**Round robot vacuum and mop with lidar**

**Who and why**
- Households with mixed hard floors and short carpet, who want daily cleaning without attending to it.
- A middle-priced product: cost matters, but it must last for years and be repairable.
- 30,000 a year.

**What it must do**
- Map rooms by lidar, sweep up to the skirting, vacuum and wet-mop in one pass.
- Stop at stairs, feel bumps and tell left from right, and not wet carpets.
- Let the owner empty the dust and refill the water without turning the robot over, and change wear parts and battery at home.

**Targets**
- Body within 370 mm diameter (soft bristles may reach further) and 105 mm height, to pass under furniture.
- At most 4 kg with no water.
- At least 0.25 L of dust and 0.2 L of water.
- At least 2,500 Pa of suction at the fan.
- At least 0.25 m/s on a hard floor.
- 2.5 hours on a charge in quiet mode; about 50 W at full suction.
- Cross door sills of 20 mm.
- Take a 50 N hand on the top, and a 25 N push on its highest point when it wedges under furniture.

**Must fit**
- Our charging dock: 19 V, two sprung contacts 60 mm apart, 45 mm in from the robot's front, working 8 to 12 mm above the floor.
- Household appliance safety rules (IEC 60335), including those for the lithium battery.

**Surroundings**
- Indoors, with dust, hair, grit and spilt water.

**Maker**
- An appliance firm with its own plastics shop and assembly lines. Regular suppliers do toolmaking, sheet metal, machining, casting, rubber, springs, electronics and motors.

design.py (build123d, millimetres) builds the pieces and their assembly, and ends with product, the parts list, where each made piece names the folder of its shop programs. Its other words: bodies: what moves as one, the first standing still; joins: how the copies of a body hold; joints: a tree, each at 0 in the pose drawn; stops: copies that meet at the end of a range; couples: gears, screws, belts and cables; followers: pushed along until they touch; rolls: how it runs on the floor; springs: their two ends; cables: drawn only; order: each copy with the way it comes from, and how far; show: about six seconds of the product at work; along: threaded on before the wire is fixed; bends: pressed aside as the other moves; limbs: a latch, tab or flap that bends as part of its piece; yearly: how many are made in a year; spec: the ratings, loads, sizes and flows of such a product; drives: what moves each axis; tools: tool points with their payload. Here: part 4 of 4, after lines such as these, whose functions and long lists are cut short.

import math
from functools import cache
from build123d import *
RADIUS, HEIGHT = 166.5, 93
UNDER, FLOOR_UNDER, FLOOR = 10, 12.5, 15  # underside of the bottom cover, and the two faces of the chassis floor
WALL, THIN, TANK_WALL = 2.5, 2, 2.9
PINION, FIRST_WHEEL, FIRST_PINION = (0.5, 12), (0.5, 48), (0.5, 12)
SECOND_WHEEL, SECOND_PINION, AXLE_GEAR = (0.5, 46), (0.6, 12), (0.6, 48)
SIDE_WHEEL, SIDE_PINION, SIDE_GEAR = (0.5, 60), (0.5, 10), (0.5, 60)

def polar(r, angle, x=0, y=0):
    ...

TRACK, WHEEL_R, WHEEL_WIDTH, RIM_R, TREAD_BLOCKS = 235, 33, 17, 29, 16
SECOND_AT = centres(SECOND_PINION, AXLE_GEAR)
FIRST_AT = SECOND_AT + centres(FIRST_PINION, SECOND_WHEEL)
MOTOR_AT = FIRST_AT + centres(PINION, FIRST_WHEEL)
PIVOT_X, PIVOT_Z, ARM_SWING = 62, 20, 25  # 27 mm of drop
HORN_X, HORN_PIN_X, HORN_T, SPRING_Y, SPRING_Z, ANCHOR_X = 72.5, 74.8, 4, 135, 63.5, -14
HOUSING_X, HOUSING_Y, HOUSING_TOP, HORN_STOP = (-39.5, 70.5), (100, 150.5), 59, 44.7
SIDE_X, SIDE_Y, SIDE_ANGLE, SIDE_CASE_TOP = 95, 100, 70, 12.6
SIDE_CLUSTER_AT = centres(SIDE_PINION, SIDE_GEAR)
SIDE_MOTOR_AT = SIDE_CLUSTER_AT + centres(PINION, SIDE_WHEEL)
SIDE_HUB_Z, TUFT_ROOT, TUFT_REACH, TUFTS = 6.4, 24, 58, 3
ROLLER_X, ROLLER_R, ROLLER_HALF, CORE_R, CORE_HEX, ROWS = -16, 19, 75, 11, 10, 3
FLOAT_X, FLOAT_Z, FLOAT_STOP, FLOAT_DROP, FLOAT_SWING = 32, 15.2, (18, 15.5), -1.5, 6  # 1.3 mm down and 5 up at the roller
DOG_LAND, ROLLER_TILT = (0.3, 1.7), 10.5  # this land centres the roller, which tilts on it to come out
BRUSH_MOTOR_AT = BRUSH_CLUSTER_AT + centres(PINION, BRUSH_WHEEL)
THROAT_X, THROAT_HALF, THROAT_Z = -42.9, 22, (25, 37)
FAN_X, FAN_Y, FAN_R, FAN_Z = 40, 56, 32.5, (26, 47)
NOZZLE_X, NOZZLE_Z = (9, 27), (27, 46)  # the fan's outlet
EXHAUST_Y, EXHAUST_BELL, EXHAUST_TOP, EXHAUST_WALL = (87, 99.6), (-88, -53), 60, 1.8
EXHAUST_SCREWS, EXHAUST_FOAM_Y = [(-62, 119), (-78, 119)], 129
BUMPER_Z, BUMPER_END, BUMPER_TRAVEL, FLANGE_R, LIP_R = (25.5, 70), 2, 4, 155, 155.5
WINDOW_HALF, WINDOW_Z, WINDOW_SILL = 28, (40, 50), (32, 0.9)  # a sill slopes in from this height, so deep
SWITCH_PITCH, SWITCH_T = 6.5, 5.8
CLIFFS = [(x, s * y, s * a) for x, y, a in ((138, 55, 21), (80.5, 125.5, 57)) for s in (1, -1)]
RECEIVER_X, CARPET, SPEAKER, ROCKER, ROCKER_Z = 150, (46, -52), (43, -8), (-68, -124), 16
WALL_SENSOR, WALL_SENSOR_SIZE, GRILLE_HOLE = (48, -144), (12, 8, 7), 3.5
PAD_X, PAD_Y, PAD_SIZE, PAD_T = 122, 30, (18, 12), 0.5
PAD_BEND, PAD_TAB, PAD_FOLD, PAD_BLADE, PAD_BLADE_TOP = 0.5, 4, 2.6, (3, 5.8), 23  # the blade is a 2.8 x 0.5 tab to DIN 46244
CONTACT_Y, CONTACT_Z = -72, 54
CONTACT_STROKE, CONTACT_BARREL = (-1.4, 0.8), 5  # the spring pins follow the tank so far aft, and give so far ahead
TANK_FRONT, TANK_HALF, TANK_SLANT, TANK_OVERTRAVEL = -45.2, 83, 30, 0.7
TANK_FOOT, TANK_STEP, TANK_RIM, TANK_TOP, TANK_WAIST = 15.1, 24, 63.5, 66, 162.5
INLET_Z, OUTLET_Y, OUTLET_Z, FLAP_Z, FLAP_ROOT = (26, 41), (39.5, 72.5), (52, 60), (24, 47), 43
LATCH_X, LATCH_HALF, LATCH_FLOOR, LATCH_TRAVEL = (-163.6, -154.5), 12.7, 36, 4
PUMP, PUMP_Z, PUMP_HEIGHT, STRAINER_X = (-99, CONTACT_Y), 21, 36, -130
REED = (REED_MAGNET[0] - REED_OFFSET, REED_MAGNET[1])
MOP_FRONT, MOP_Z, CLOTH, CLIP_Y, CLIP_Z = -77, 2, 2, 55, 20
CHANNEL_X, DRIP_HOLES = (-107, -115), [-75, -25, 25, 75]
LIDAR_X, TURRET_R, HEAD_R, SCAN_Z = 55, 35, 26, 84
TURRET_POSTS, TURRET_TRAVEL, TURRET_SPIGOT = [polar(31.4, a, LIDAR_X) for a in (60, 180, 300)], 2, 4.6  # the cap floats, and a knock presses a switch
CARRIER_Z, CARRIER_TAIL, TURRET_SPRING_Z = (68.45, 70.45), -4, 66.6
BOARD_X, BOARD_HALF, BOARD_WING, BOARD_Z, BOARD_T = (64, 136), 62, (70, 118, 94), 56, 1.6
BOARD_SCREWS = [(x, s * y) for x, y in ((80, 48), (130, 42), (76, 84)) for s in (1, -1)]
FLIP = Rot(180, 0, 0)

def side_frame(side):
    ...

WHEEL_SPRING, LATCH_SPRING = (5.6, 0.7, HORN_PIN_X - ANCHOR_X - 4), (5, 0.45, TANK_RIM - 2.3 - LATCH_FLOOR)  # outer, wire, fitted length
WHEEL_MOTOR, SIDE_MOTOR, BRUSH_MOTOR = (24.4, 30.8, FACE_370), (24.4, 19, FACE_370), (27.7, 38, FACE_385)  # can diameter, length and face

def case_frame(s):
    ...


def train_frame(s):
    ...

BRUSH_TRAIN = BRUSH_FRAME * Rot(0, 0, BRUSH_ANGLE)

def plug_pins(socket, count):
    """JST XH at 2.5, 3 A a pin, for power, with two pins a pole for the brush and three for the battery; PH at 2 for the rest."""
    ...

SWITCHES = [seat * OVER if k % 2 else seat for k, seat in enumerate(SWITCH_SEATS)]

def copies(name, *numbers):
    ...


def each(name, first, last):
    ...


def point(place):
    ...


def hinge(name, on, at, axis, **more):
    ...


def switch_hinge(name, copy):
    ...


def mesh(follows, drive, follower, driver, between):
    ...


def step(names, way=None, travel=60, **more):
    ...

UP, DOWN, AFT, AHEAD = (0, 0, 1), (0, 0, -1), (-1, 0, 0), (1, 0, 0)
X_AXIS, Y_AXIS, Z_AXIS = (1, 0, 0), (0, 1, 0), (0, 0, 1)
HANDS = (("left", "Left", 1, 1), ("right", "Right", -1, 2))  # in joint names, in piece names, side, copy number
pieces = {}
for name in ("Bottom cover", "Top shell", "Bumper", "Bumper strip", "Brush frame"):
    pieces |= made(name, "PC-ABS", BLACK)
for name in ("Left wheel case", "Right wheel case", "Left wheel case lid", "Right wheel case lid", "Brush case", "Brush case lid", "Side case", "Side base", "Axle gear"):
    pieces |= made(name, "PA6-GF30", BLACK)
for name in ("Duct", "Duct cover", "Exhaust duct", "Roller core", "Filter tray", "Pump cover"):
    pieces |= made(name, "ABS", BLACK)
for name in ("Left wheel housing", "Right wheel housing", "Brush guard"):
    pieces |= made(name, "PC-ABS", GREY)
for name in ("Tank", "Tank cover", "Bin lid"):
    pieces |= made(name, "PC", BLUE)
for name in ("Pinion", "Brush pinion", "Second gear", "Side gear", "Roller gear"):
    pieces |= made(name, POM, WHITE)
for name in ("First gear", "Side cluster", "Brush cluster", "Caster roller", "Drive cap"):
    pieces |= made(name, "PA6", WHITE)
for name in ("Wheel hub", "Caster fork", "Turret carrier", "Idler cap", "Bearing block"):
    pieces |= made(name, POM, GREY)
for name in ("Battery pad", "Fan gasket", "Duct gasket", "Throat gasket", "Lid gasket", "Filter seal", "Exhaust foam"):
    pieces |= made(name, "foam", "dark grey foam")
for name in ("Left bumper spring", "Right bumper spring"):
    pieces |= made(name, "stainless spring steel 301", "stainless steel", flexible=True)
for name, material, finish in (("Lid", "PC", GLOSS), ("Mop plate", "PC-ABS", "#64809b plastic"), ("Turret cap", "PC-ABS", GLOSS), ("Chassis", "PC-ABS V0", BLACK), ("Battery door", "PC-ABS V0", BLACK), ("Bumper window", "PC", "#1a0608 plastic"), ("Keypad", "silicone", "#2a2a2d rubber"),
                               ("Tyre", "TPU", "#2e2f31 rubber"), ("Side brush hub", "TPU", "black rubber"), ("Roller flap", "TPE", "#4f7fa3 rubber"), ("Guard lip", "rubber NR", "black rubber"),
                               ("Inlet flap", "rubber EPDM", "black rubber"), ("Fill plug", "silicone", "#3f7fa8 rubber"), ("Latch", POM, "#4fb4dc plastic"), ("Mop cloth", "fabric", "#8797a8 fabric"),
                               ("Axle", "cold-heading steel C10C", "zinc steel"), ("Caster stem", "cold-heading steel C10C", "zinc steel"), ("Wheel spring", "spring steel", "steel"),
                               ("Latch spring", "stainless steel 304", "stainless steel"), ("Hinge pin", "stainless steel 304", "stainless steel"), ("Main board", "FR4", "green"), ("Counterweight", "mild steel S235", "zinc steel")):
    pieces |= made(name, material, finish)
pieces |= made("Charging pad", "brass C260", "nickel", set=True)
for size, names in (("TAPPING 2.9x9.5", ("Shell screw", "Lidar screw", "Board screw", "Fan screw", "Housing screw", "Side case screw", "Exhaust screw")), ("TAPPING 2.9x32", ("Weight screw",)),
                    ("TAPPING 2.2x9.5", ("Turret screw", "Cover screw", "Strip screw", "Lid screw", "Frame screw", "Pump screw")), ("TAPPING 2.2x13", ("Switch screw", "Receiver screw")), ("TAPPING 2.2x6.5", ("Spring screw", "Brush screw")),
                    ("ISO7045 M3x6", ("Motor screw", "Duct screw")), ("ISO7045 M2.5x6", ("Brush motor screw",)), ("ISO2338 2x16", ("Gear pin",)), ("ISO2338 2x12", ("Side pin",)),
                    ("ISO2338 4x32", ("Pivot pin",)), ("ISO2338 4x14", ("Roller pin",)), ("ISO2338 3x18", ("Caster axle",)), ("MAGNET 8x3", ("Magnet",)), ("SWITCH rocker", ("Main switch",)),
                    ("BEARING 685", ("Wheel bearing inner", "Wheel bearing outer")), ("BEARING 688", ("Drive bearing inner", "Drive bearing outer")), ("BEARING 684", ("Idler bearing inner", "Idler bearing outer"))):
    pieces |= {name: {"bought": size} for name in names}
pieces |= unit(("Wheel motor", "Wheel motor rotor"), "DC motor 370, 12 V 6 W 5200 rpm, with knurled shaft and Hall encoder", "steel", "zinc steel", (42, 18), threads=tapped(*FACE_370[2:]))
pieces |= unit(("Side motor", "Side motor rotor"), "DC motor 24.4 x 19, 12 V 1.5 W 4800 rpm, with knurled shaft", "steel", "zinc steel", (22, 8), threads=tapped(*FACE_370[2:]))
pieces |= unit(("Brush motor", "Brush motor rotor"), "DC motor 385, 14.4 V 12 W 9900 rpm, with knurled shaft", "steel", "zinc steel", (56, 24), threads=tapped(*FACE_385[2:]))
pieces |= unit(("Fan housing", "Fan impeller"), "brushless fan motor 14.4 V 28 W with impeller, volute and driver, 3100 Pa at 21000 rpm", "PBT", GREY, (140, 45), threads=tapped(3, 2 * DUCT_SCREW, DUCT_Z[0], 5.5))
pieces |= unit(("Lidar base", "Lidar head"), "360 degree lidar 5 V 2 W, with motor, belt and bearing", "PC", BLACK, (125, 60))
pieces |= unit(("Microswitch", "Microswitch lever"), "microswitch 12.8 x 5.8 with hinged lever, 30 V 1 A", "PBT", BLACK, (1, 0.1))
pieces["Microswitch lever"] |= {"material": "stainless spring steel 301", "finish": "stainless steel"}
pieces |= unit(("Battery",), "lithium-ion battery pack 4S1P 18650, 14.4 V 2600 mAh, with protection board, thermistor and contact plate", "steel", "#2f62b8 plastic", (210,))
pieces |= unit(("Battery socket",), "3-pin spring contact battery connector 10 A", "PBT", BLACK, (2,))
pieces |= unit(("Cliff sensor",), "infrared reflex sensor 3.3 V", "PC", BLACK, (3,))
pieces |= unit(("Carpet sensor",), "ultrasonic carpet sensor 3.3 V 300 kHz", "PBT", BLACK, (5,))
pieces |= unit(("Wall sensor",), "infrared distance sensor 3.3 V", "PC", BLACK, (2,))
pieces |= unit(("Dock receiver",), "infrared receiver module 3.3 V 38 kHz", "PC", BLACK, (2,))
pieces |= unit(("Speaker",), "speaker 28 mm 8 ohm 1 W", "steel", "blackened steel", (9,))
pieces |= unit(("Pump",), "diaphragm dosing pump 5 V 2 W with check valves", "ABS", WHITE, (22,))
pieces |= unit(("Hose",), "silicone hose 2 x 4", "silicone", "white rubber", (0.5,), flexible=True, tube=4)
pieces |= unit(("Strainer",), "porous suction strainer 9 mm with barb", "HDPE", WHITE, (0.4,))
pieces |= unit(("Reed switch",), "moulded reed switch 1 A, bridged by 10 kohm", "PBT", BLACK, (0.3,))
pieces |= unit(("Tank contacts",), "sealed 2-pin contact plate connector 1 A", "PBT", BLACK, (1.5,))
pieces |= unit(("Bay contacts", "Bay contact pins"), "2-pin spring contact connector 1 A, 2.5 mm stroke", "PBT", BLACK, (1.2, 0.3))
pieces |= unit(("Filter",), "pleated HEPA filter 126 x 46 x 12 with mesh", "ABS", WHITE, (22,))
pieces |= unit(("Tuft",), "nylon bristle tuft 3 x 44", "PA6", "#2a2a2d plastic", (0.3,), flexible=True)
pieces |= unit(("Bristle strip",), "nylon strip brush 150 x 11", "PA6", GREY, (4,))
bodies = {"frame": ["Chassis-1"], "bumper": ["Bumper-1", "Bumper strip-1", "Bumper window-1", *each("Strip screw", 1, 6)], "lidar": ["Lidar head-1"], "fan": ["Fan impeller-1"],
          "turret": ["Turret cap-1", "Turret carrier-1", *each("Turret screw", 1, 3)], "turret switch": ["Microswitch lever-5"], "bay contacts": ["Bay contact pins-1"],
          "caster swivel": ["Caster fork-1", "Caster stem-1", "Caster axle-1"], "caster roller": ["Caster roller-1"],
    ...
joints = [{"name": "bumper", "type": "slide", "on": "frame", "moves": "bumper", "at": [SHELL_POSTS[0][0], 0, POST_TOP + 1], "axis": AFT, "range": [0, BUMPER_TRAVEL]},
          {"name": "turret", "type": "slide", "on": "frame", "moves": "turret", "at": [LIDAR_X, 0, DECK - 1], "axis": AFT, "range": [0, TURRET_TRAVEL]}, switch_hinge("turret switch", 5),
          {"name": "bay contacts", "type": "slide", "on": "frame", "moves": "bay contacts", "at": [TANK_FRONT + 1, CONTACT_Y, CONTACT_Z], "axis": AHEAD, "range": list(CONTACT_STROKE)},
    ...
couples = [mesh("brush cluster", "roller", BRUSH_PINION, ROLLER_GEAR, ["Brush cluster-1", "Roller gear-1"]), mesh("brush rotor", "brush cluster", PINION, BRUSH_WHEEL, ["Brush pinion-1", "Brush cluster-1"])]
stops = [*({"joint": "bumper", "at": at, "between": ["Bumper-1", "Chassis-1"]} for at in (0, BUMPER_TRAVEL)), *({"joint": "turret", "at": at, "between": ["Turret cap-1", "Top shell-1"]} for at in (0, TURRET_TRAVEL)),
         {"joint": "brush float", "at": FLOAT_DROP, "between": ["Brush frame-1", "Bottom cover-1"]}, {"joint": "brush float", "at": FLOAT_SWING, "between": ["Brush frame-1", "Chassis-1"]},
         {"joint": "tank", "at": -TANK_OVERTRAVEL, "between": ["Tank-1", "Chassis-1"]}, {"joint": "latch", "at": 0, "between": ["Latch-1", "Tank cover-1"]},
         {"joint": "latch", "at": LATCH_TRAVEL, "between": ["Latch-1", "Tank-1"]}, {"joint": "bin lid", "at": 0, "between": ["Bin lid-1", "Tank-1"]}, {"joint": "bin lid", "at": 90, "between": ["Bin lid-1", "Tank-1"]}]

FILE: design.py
drives = [{"joint": "roller", "by": ["Brush motor-1", "Brush motor rotor-1"], "rated": 0.05, "peak": 0.3, "speed": 7200},
          {"joint": "lidar", "by": ["Lidar base-1", "Lidar head-1"], "rated": 0.008, "peak": 0.02, "speed": 1980},
          {"joint": "fan", "by": ["Fan housing-1", "Fan impeller-1"], "rated": 0.01, "peak": 0.02, "speed": 126000}]
springs = [{"copy": "Latch spring-1", "from": ["tank", [sum(LATCH_X) / 2, 0, LATCH_FLOOR]], "to": ["latch", [sum(LATCH_X) / 2, 0, LATCH_FLOOR + LATCH_SPRING[2]]]},
           {"copy": "Latch spring-2", "from": ["turret", [CARRIER_TAIL, 0, TURRET_SPRING_Z]], "to": ["frame", [CARRIER_TAIL - LATCH_SPRING[2], 0, TURRET_SPRING_Z]]}]
flap_x = TANK_FRONT - TANK_WALL - 0.5
limbs = [{"name": "inlet flap", "of": "Inlet flap-1", "box": [[flap_x - 2, -THROAT_HALF - 3, FLAP_Z[0] - 1], [flap_x + 2, THROAT_HALF + 3, FLAP_ROOT]], "at": [flap_x, 0, FLAP_ROOT], "axis": Y_AXIS, "range": [0, 70]}]
bends = []
followers = [{"joint": "turret switch", "between": ["Microswitch lever-5", "Turret carrier-1"], "toward": -1}, {"joint": "bay contacts", "between": ["Bay contact pins-1", "Tank contacts-1"], "toward": -1}]
joins = [["Lid-1", "Top shell-1", "glue"], ["Bumper window-1", "Bumper-1", "glue"], ["Battery pad-1", "Battery door-1", "glue"], ["Speaker-1", "Chassis-1", "glue"], ["Main switch-1", "Chassis-1", "snap"],
         *([name, "Chassis-1", "glue"] for name in each("Cliff sensor", 1, 4)), ["Carpet sensor-1", "Chassis-1", "glue"], ["Wall sensor-1", "Right wheel housing-1", "glue"], ["Bay contacts-1", "Chassis-1", "glue"],
         ["Caster stem-1", "Caster fork-1", "press"], ["Caster axle-1", "Caster fork-1", "press"],
         ["Gear pin-5", "Brush case-1", "press"], ["Brush pinion-1", "Brush motor rotor-1", "press"], ["Drive bearing outer-1", "Brush case-1", "press"], ["Roller gear-1", "Drive bearing inner-1", "press"],
         ["Drive cap-1", "Roller core-1", "press"], ["Idler cap-1", "Roller core-1", "press"], ["Roller pin-1", "Idler cap-1", "press"], ["Idler bearing inner-1", "Roller pin-1", "press"],
         ["Idler bearing outer-1", "Bearing block-1", "press"], ["Brush guard-1", "Brush frame-1", "snap"], ["Guard lip-1", "Brush guard-1", "glue"], ["Throat gasket-1", "Chassis-1", "glue"],
         ["Duct cover-1", "Duct-1", "weld"], ["Duct gasket-1", "Duct-1", "glue"], ["Fan gasket-1", "Fan housing-1", "glue"], ["Exhaust foam-1", "Exhaust duct-1", "glue"],
         ["Tank cover-1", "Tank-1", "weld"], ["Hinge pin-1", "Tank-1", "press"], ["Hinge pin-2", "Tank-1", "press"], ["Fill plug-1", "Tank cover-1", "press"],
         ["Lid gasket-1", "Bin lid-1", "glue"], ["Filter seal-1", "Filter tray-1", "glue"], ["Inlet flap-1", "Tank-1", "glue"], *(["Hose-1", name, "press"] for name in ("Pump-1", "Tank-1", "Strainer-1")),
         *([f"Magnet-{n}", seat, "glue"] for n, seat in enumerate(("Tank-1", "Tank-1", "Bin lid-1", "Bin lid-1", "Tank-1", "Mop plate-1", "Mop plate-1"), 1)),
         ["Reed switch-1", "Tank-1", "glue"], ["Tank contacts-1", "Tank-1", "glue"], ["Mop plate-1", "Tank-1", "snap"], ["Mop cloth-1", "Mop plate-1", "glue"]]

# The machine screws in motors and fan have a locking patch. Welds are ultrasonic
order = [step("Chassis-1"), step(each("Charging pad", 1, 2), DOWN, 20), step([*each("Cliff sensor", 1, 4), "Carpet sensor-1", "Speaker-1", "Battery socket-1"], UP, 70),
         step(["Bay contacts-1", "Bay contact pins-1"], path=[[8, 0, 0], [0, 0, 25]]),
         step("Throat gasket-1", path=[[-8, 0, 0], [0, 0, 55]]), step("Main switch-1", DOWN, 30)]

for hand, Hand, s, n in HANDS:
    case, lid, housing, out, inward = f"{Hand} wheel case-1", f"{Hand} wheel case lid-1", f"{Hand} wheel housing-1", (0, s, 0), (0, -s, 0)
    arm, wheel, second, first, rotor = (f"{hand} {part}" for part in ("suspension", "wheel", "second gear", "first gear", "wheel rotor"))
    pins, motor_screws, lid_screws = each("Gear pin", 2 * n - 1, 2 * n), each("Motor screw", 2 * n - 1, 2 * n), each("Lid screw", 3 * n - 2, 3 * n)
    bodies |= {arm: [case, lid, f"Wheel motor-{n}", f"Wheel bearing outer-{n}", *pins, *motor_screws, *lid_screws],
               wheel: [f"{name}-{n}" for name in ("Axle", "Axle gear", "Wheel bearing inner", "Wheel hub", "Tyre")],
               second: [f"Second gear-{n}"], first: [f"First gear-{n}"], rotor: [f"Wheel motor rotor-{n}", f"Pinion-{n}"]}
    joints += [hinge(arm, "frame", (PIVOT_X, s * TRACK / 2, PIVOT_Z), (0, -1, 0), range=[0, ARM_SWING], lifted=True, holds_by="load"), hinge(wheel, arm, point(case_frame(s) * Pos(0, 0, -3.5)), Y_AXIS),
               *(hinge(name, arm, point(train_frame(s) * Pos(at, 0, z)), Y_AXIS) for name, at, z in ((second, SECOND_AT, 9), (first, FIRST_AT, 7), (rotor, MOTOR_AT, 0)))]
    couples += [mesh(second, wheel, SECOND_PINION, AXLE_GEAR, [f"Second gear-{n}", f"Axle gear-{n}"]), mesh(first, second, FIRST_PINION, SECOND_WHEEL, [f"First gear-{n}", f"Second gear-{n}"]),
                mesh(rotor, first, PINION, FIRST_WHEEL, [f"Pinion-{n}", f"First gear-{n}"])]
    stops += [*({"joint": arm, "at": at, "between": [case, housing]} for at in (0, ARM_SWING)), {"joint": "bumper", "at": BUMPER_TRAVEL, "between": ["Bumper-1", f"Side case-{n}"]}]
    drives += [{"joint": wheel, "by": [f"Wheel motor-{n}", f"Wheel motor rotor-{n}"], "rated": 0.2, "peak": 0.6, "speed": 510}]  # 61:1, 0.29 m/s
    springs += [{"copy": f"Wheel spring-{n}", "from": ["frame", [ANCHOR_X + 2, s * SPRING_Y, SPRING_Z]], "to": [arm, [HORN_PIN_X - 2, s * SPRING_Y, SPRING_Z]]}]
    bends += [[f"{Hand} bumper spring-1", "Bumper-1"]]
    for switch, copy, striker in ((f"{hand} lift switch", n, case), (f"{hand} bump switch", n + 2, "Bumper-1")):
        bodies[switch] = [f"Microswitch lever-{copy}"]
        joints += [switch_hinge(switch, copy)]
        followers += [{"joint": switch, "between": [f"Microswitch lever-{copy}", striker], "toward": -1}]
    joins += [*([pin, case, "press"] for pin in pins), [f"Wheel bearing outer-{n}", case, "press"], [f"Pinion-{n}", f"Wheel motor rotor-{n}", "press"], [f"Tyre-{n}", f"Wheel hub-{n}", "snap"],
              *([f"{name}-{n}", f"Axle-{n}", "press"] for name in ("Axle gear", "Wheel bearing inner", "Wheel hub")), [f"Pivot pin-{n}", "Chassis-1", "press"],
              [f"Charging pad-{n}", "Chassis-1", "stake"]]
    order += [{"group": f"{hand} wheel", "steps": [step(f"Wheel hub-{n}"), step(f"Tyre-{n}", out, 20)]},
              {"group": f"{hand} module", "steps": [
                  step(case), step([f"Wheel bearing outer-{n}", f"Wheel bearing inner-{n}"], out, 25), step(pins, out, 20), step([f"Wheel motor-{n}", f"Wheel motor rotor-{n}"], inward, 30), step(motor_screws, out, 20),
                  *(step(f"{name}-{n}", out, 40) for name in ("Pinion", "First gear", "Second gear", "Axle", "Axle gear")), step(lid, out, 20), step(lid_screws, out, 12), step(f"@{hand} wheel", inward, 25)]},
              step(f"@{hand} module", UP, 80), step(f"Pivot pin-{n}", out, 65), step(housing, UP, 70), step(each("Housing screw", 3 * n - 2, 3 * n), UP),
              step([f"Microswitch-{n}", f"Microswitch lever-{n}"], UP, 20), step(f"Switch screw-{n}", UP, 20), step(f"Wheel spring-{n}", UP, 20)]

    brush, side_cluster_body, side_rotor_body = (f"{hand} side {part}" for part in ("brush", "cluster", "rotor"))
    tufts = each("Tuft", TUFTS * n - 2, TUFTS * n)
    bodies |= {brush: [f"Side gear-{n}", f"Side brush hub-{n}", f"Brush screw-{n}", *tufts], side_cluster_body: [f"Side cluster-{n}"], side_rotor_body: [f"Side motor rotor-{n}", f"Pinion-{n + 2}"]}
    joints += [hinge(name, "frame", point(side_frame(s) * Pos(at, 0, z)), Z_AXIS) for name, at, z in ((brush, 0, -1), (side_cluster_body, SIDE_CLUSTER_AT, 6), (side_rotor_body, SIDE_MOTOR_AT, SIDE_CASE_TOP))]
    couples += [mesh(side_cluster_body, brush, SIDE_PINION, SIDE_GEAR, [f"Side cluster-{n}", f"Side gear-{n}"]), mesh(side_rotor_body, side_cluster_body, PINION, SIDE_WHEEL, [f"Pinion-{n + 2}", f"Side cluster-{n}"])]
    drives += [{"joint": brush, "by": [f"Side motor-{n}", f"Side motor rotor-{n}"], "rated": 0.03, "peak": 0.12, "speed": 960}]  # 30:1
    joins += [[f"Side pin-{n}", f"Side base-{n}", "press"], [f"Pinion-{n + 2}", f"Side motor rotor-{n}", "press"], *([f"Side brush hub-{n}", name, "overmould"] for name in tufts)]
    order += [{"group": f"{hand} side drive", "steps": [step(f"Side case-{n}"), step([f"Side motor-{n}", f"Side motor rotor-{n}"], UP, 15), step(each("Motor screw", 2 * n + 3, 2 * n + 4), DOWN, 20), step(f"Pinion-{n + 2}", DOWN, 15)]},
              *(step(f"{name}-{n}", UP, 70) for name in ("Side base", "Side pin", "Side gear", "Side cluster")), step(f"@{hand} side drive", UP, 70), step(each("Side case screw", 3 * n - 2, 3 * n), UP),
              step(f"{Hand} bumper spring-1", UP, 40), step(f"Spring screw-{n}", UP, 40), step([f"Microswitch-{n + 2}", f"Microswitch lever-{n + 2}"], UP, 30), step(f"Switch screw-{n + 2}", UP, 30)]

LEFT, RIGHT = (0, 1, 0), (0, -1, 0)
order += [
    step(["Dock receiver-1", "Wall sensor-1"], UP, 40), step("Receiver screw-1", UP, 40),
    {"group": "caster", "steps": [step("Caster fork-1"), step("Caster roller-1", DOWN, 20), step("Caster axle-1", LEFT, 30)]}, step("@caster", DOWN, 30), step("Caster stem-1", UP),
    step("Counterweight-1", UP, 50), step(each("Weight screw", 1, 2), UP, 50),
    {"group": "fan", "steps": [step(["Fan housing-1", "Fan impeller-1"]), step("Fan gasket-1", UP, 10)]}, step("@fan", UP), step(each("Fan screw", 1, 3), UP),
    {"group": "exhaust", "steps": [step("Exhaust duct-1"), step("Exhaust foam-1", DOWN, 50)]}, step("@exhaust", UP), step(each("Exhaust screw", 1, 2), UP, 20),
    {"group": "duct", "steps": [step("Duct-1"), step("Duct cover-1", UP, 10), step("Duct gasket-1", AFT, 10)]}, step("@duct", UP, 30), step(each("Duct screw", 1, 2), UP, 30),
    step("Main board-1", UP, 20), step(each("Board screw", 1, len(BOARD_SCREWS)), UP, 20),
    {"group": "brush drive", "steps": [step("Brush case-1"), step(["Drive bearing outer-1", "Drive bearing inner-1"], RIGHT, 20), step("Gear pin-5", RIGHT, 20), step(["Brush motor-1", "Brush motor rotor-1"], LEFT, 25),
                                       step(each("Brush motor screw", 1, 2), RIGHT, 20), *(step(name, RIGHT, 25) for name in ("Roller gear-1", "Brush cluster-1", "Brush pinion-1", "Brush case lid-1")), step(each("Lid screw", 7, 9), RIGHT, 12)]},
    {"group": "brush unit", "steps": [step("Brush frame-1"), step("@brush drive", RIGHT, 45), step(each("Frame screw", 1, 2), RIGHT, 25)]}, step("@brush unit", DOWN, 70),
    step("Bottom cover-1", DOWN, 20), step(each("Cover screw", 1, 6), DOWN, 15),
    {"group": "bumper", "steps": [step("Bumper-1"), step("Bumper window-1", AFT, 20)]},
    step("@bumper", path=[[0, 0, 3.5], [5, 0, 0], [0, 0, 70]]),  # lowered ahead of leaves and levers, pushed aft, and dropped over the coned posts, which then hold it
    step("Bumper strip-1", DOWN, 30), step(each("Strip screw", 1, 6), DOWN, 30),
    {"group": "mop", "steps": [step("Mop plate-1"), step(copies("Magnet", 6, 7), UP, 10), step("Mop cloth-1", DOWN, 5)]},
    {"group": "filter", "steps": [step("Filter tray-1"), step("Filter seal-1", UP, 15), step("Filter-1", UP, 15)]},
    {"group": "bin lid", "steps": [step("Bin lid-1"), step(["Lid gasket-1", "Magnet-3", "Magnet-4"], DOWN, 10)]},
    {"group": "tank", "steps": [step("Tank-1"), step("Tank contacts-1", path=[[-6, 0, 0], [0, 0, 45]]), step("Inlet flap-1", path=[[-8, 0, 0], [0, 0, 45]]), step("Magnet-5", DOWN, 10),
                                step(["Pump-1", "Strainer-1", "Reed switch-1", "Magnet-1", "Magnet-2"], UP), step("Hose-1", in_place="threaded"), step("Latch spring-1", UP, 35), step("Latch-1", UP, 30),
                                step("Tank cover-1", UP, 15), step("Fill plug-1", UP, 10), step("Pump cover-1", UP, 15), step(each("Pump screw", 1, 2), UP, 15), step("@filter", UP, 25),
                                step("@bin lid", UP, 15), step("Hinge pin-1", LEFT, 15), step("Hinge pin-2", RIGHT, 15), step("@mop", DOWN, 25)]},
    step("@tank", AFT, 130),
    {"group": "carrier", "steps": [step("Turret carrier-1"), step("Latch spring-2", AFT, 25)]},
    {"group": "top", "steps": [step("Top shell-1"), step("Keypad-1", UP, 20), step("Lid-1", UP, 20), step("Turret cap-1", UP, 20), step("@carrier", DOWN, 20), step(each("Turret screw", 1, 3), DOWN, 20),
                               step(["Microswitch-5", "Microswitch lever-5"], DOWN, 20), step("Switch screw-5", DOWN, 20),
                               step(["Lidar base-1", "Lidar head-1"], DOWN, 80), step(each("Lidar screw", 1, 4), DOWN, 20)]}, step("@top", UP, 70), step(each("Shell screw", 1, 6), DOWN, 70),
    # From here on, what the owner changes from below: the roller swings in on its drive end
    {"group": "bearing block", "steps": [step("Bearing block-1"), step(["Idler bearing outer-1", "Idler bearing inner-1"], RIGHT, 10)]},
    {"group": "roller", "steps": [step("Roller core-1"), step([*each("Roller flap", 1, ROWS), *each("Bristle strip", 1, ROWS)], LEFT, 155), step("Drive cap-1", RIGHT, 15), step("Idler cap-1", LEFT, 15),
                                  step("Roller pin-1", LEFT, 15), step("@bearing block", LEFT, 15)]},
    step("@roller", turn={"at": [ROLLER_X, -ROLLER_HALF - sum(DOG_LAND) / 2, ROLLER_R], "axis": AFT, "angle": ROLLER_TILT}, path=[[0, *polar(6.5, -ROLLER_TILT)], [0, *polar(50, -90 - ROLLER_TILT)]]),
    {"group": "guard", "steps": [step("Brush guard-1"), step("Guard lip-1", DOWN, 10)]}, step("@guard", DOWN, 25),
    step("Battery-1", DOWN, 50), {"group": "door", "steps": [step("Battery door-1"), step("Battery pad-1", UP, 5)]}, step("@door", DOWN, 15), step(each("Cover screw", 7, 8), DOWN, 15),
    *(entry for hand, _, s, n in HANDS for entry in ({"group": f"{hand} side brush", "steps": [step(each("Tuft", TUFTS * n - 2, TUFTS * n)), step(f"Side brush hub-{n}", UP, 10)]},
                                                     step(f"@{hand} side brush", DOWN, 15), step(f"Brush screw-{n}", DOWN, 15)))]

# Electrics. Rails: VBAT 14.4 V, 8 A at peak, from the pack through an 8 A slow fuse and the main switch, which cuts every drive; 5 V, 2 A from a buck converter, fed by pack or dock through diodes,
# so that an empty pack charges; 3.3 V from two regulators. The dock's 19 V comes in by the two pads, where the controller senses it, to a charger chip: 0.59 A, 16.76 V, stopped by the pack's thermistor.
# The side motors (0.35 A each) and the 5 V pump have low-side MOSFETs with diodes; the fan (2.3 A at most) has its own driver and takes PWM. Shunts tell a jam of wheels and brushes.
# The pump runs in bursts, through the reed switch that the mop's magnet closes; its line reads open with the tank out, and 10 kohm with the mop off.
# The lidar takes 5 V and talks by UART to a Linux module with Wi-Fi, which maps and plans. Cliff, wall, carpet and dock sensors, lift, bumper and turret switches go to inputs of the controller,
# and the speaker to an amplifier, whose input is divided and filtered for 1 W. No axis has a brake.
CORES = ("red", "black", "yellow", "white", "blue", "green")


def row(middle, pitch, count):
    return [Vector(middle) + Vector(pitch) * (k - (count - 1) / 2) for k in range(count)]


def bundle(d, starts, way, through, ends, end_way, bodies=("frame", "frame"), colours=CORES):
    """One wire from each start to each end; on the way they lie together round one path."""
    path = [sum(starts, Vector()) / len(starts), *map(Vector, through), sum(ends, Vector()) / len(ends)]
    ways = [((b - a).normalized() + (c - b).normalized()).normalized() for a, b, c in zip(path, path[1:], path[2:])]
    radius, sideways, frames = d / 2 / math.sin(math.pi / len(starts)) if starts[1:] else 0, starts[0] - path[0] + Vector(0.01, 0.02, 0), []
    for at, along in zip(path[1:], ways):
        sideways = (sideways - along * sideways.dot(along)).normalized()
        frames.append(Plane(at, x_dir=sideways, z_dir=along))
    station = lambda body, at, along: [body, [round(v, 2) for v in at], [round(v, 3) for v in along]]
    return [{"d": d, "finish": f"{colours[k]} plastic", "through": [
        station(bodies[0], start, way), *(station(bodies[1], f.from_local_coords(polar(radius, k * 360 / len(starts))), f.z_dir) for f in frames), station(bodies[1], end, end_way)]}
        for k, (start, end) in enumerate(zip(starts, ends))]


def loom(socket, d, starts, way, *through, body="frame", colours=CORES):
    """From a unit's terminals to its socket on the main board."""
    return bundle(d, starts, way, through, [Vector(x, y, BOARD_Z + BOARD_T + 1) for x, y in plug_pins(socket, len(starts))], DOWN, (body, "frame"), colours)


def motor_tabs(place, length):
    return [(place * Pos(8 * e, 0, -length - 3)).position for e in (1, -1)]


def switch_loom(socket, copy, *through):
    place = SWITCHES[copy - 1]
    return loom(socket, 0.9, [(place * Pos(-4.5, y, SWITCH_T / 2)).position for y in (-5, 5)], -place.x_axis.direction, *through)


def doubled(points, pitch, count):
    return [p for middle in points for p in row(middle, pitch, count)]


pump_tabs, reed_ends = row((PUMP[0] + 7.4, PUMP[1], PUMP_Z + 18), (0, 3, 0), 2), row((*REED, TANK_FOOT + TANK_WALL + 3.2), (11, 0, 0), 2)
tank_tails = row((TANK_FRONT - TANK_WALL - 4.15, CONTACT_Y, CONTACT_Z), (0, 6, 0), 2)
cables = [*loom("lidar", 0.9, row((LIDAR_X + 38, 0, 63.5), (0, 1.5, 0), 4), AHEAD, (102, -6, 65), (110, -19, 66), (122, -16, 66), (125.5, 0, 66), (122, 17, 66), (108, 28, 66), (98, 39, 67)),  # a loop, to lift the top
          *switch_loom("turret", 5, (-25, 20, 62), (-26, 30, 66), (-14, 44, 66.5), (10, 66, 66.5), (36, 58, 66.5), (60, 60, 67)),  # with a loop too
          *loom("fan", 1.3, row((FAN_X + 22, FAN_Y + 14, FAN_Z[1]), (-1, 1, 0), 4), UP, (61.5, 66, 56), (61.5, 57, 62), (64, 51, 67.5)),
          *loom("brush", 1.1, doubled(motor_tabs(BRUSH_TRAIN * Pos(BRUSH_MOTOR_AT, 0, 0), BRUSH_MOTOR[1]), (0, 0, 1.1), 2), LEFT, (22, -32, 52), (36, -38, 54), (50, -48, 64), (62, -48, 68),
                body="brush float", colours=("red", "red", "black", "black")),
          *loom("pump", 1, row((TANK_FRONT + 5.25 + CONTACT_BARREL, CONTACT_Y, CONTACT_Z), (0, 6, 0), 2), AHEAD, (-24, -69, 59), (-8, -66, 65), (10, -64, 66), (35, -62, 65), (60, -59, 66)),
          *loom("battery", 1.3, row((98.5, -28.5, BOARD_Z - 0.1), (1.3, 0, 0), 7), UP, (99.3, -29.8, 63), (103, -38, 67.5), colours=("red",) * 3 + ("white",) + ("black",) * 3),
          *loom("rocker", 1.3, doubled(row((*ROCKER, ROCKER_Z + 17.1), (0, 7, 0), 2), (1.4, 0, 0), 3), UP,
                (-62, -114, 52), (-42, -103, 62.5), (-12, -97, 66.3), (24, -90, 66.5), (48, -85, 64.5), (66, -81, 63), (84, -78, 65), (94, -72, 68), colours=("red",) * 3 + ("brown",) * 3),
          *loom("speaker", 1, row((*SPEAKER, FLOOR + 7), (6, 0, 0), 2), UP, (48, -20, 36), (58, -48, 46), (61, -65, 57), (66, -64, 67), (80, -62, 68.5)),
          *loom("carpet", 0.9, row((*CARPET, FLOOR + 11), (1.5, 0, 0), 3), UP, (52, -56, 50), (60, -54, 63), (72, -55, 68.5)),
          *loom("wall", 0.9, row((WALL_SENSOR[0] - WALL_SENSOR_SIZE[0] / 2, WALL_SENSOR[1] + 1, HOUSING_TOP + 5), (0, 1.3, 0), 3), AFT, (33, -141, 66), (26, -134, 68.6), (24, -118, 68.6), (36, -103, 68.6), (62, -99, 68.6), (87, -95, 68)),
          *loom("receiver", 0.9, row((RECEIVER_X, 2.5, WINDOW_Z[0] + SWITCH_T), (1.2, 0, 0), 3), UP, (147, 4, 61), (138, 11, 66)),
          # In the tank's dry wing: from one contact through the reed switch to the pump, and back to the other
          *({"d": 1, "finish": f"{colour} plastic", "through": [["tank", list(a), out], ["tank", list(b), way]]} for colour, a, out, b, way in
            (("red", tank_tails[0], AFT, reed_ends[1], DOWN), ("red", reed_ends[0], UP, pump_tabs[0], AFT), ("black", tank_tails[1], AFT, pump_tabs[1], AFT)))]
for hand, _, s, n in HANDS:
    side = lambda *points: [(x, s * y, z) for x, y, z in points]
    blade = s * PAD_Y + sum(PAD_BLADE) / 2
    cables += [*loom(f"{hand} wheel", 0.9, row(point(train_frame(s) * Pos(MOTOR_AT + 11, 0, -WHEEL_MOTOR[1] - 4)), (0, 0, 1.5), 6), AHEAD, *side((65.5, 89, 47), (66.5, 80, 56), (68, 73, 66)), body=f"{hand} suspension"),
               *switch_loom(f"{hand} lift", n, *side((29, 116, 65.5), (38, 107, 65.5), (60, 95, 66), (78, 91, 67))),
               *loom(f"{hand} side brush", 1, motor_tabs(side_frame(s) * Pos(SIDE_MOTOR_AT, 0, SIDE_CASE_TOP) * FLIP, SIDE_MOTOR[1]), UP, *side((113, 74, 53.5), (121, 78, 55), (121, 78, 63), (117, 75, 67))),
               *loom(f"{hand} outer cliff", 0.9, row(*side((*CLIFFS[2][:2], FLOOR + 13), (-1.3, 0.8, 0)), 3), UP, *side((85, 119, 47), (97, 102, 59), (102, 94, 66))),
               *loom(f"{hand} inner cliff", 0.9, row(*side((*CLIFFS[0][:2], FLOOR + 13), (-0.5, 1.4, 0)), 3), UP, *side((138, 56, 52), (133, 57, 63), (121, 57, 66))),
               *switch_loom(f"{hand} bump", n + 2, *side((100, 96, 41), (102, 98, 50), (108, 98, 60), (111, 93, 66))),
               *bundle(1.3, [Vector(PAD_X + (PAD_SIZE[0] - PAD_T) / 2, blade, PAD_BLADE_TOP)], UP, side((133, 27, 36), (139, 23.5, 50), (139, 21, 61), (133, 7, 66)),
                       [Vector(*plug_pins("pads", 2)[2 - n], BOARD_Z + BOARD_T + 1)], DOWN, colours=[CORES[2 - n]])]

product = {
    "name": "Round lidar robot vacuum and mop, 333 mm", "yearly": 30000, "pieces": pieces, "bodies": bodies, "joins": joins, "joints": joints, "couples": couples, "stops": stops, "springs": springs, "bends": bends, "limbs": limbs,
    "followers": followers, "drives": drives, "cables": cables, "order": order,
    "rolls": {"along": X_AXIS, "wheels": [["left wheel", "Tyre-1"], ["right wheel", "Tyre-2"], ["caster roller", "Caster roller-1"]]},
    "tools": [{"on": "Tank-1", "at": [-137, 0, 40], "payload_kg": 0.26}],  # a full tank of water
    "show": [{"move": {"lidar": 720, "fan": -3600, "roller": 720, "left side brush": -360, "right side brush": 360, "inlet flap": 60}, "seconds": 0.8, "steady": True},
             {"move": {"roll": 300, "lidar": 2160, "fan": -10800, "roller": 2160, "left side brush": -1080, "right side brush": 1080}, "seconds": 1.6, "steady": True},
             {"move": {"bumper": BUMPER_TRAVEL, "turret": TURRET_TRAVEL, "brush float": FLOAT_SWING, "caster swivel": 180, "lidar": 2520}, "seconds": 0.4},
             {"move": {"roll": 0, "bumper": 0, "turret": 0, "brush float": 0, "lidar": 3600, "fan": -18000, "roller": 3600, "left side brush": -1800, "right side brush": 1800}, "seconds": 1.3},
             *({"move": {"left suspension": drop, "right suspension": drop}, "seconds": 0.4} for drop in (ARM_SWING, 0)),
             {"move": {"latch": LATCH_TRAVEL, "inlet flap": 0}, "seconds": 0.3}, {"move": {"tank": 130}, "seconds": 0.9}, {"move": {"bin lid": 90}, "seconds": 0.6}],
    "spec": {"size": [None, None, HEIGHT], "grams": 3500, "volts": 14.4, "watts": 50, "run_hours": 2.5,  # 50 W at full suction; the longest run is in quiet mode, at 14 W
             "loads": [{"joint": "left wheel", "newton_metres": 0.6}, {"joint": "roller", "newton_metres": 0.3},  # stalled
                       {"on": "Turret cap-1", "newtons": 25, "way": AFT}, {"on": "Lid-1", "newtons": 50}],  # driven under low furniture; a hand on the top
             "flows": [{"of": "air", "bar": 0.03, "in": [THROAT_X + 8, 0, sum(THROAT_Z) / 2], "out": [-75, 0, 35], "open": {"inlet flap": 70}, "bore": 9},  # brush to bin
                       {"of": "air", "bar": 0.03, "in": [TANK_FRONT - 1.5, FAN_Y, sum(OUTLET_Z) / 2], "out": [FAN_X, FAN_Y, FAN_Z[1] - 3], "bore": 8},  # filter to fan
                       {"of": "air", "bar": 0.003, "in": [sum(NOZZLE_X) / 2, EXHAUST_Y[0], 35], "out": [sum(EXHAUST_BELL) / 2, EXHAUST_FOAM_Y - 3, 38], "bore": 7},  # fan to the foam at the vents
                       {"of": "water", "bar": 0.05, "in": [*PUMP, TANK_FOOT], "out": [CHANNEL_X[1], DRIP_HOLES[-1], MOP_Z + 1], "bore": 1}]}}  # pump to cloth
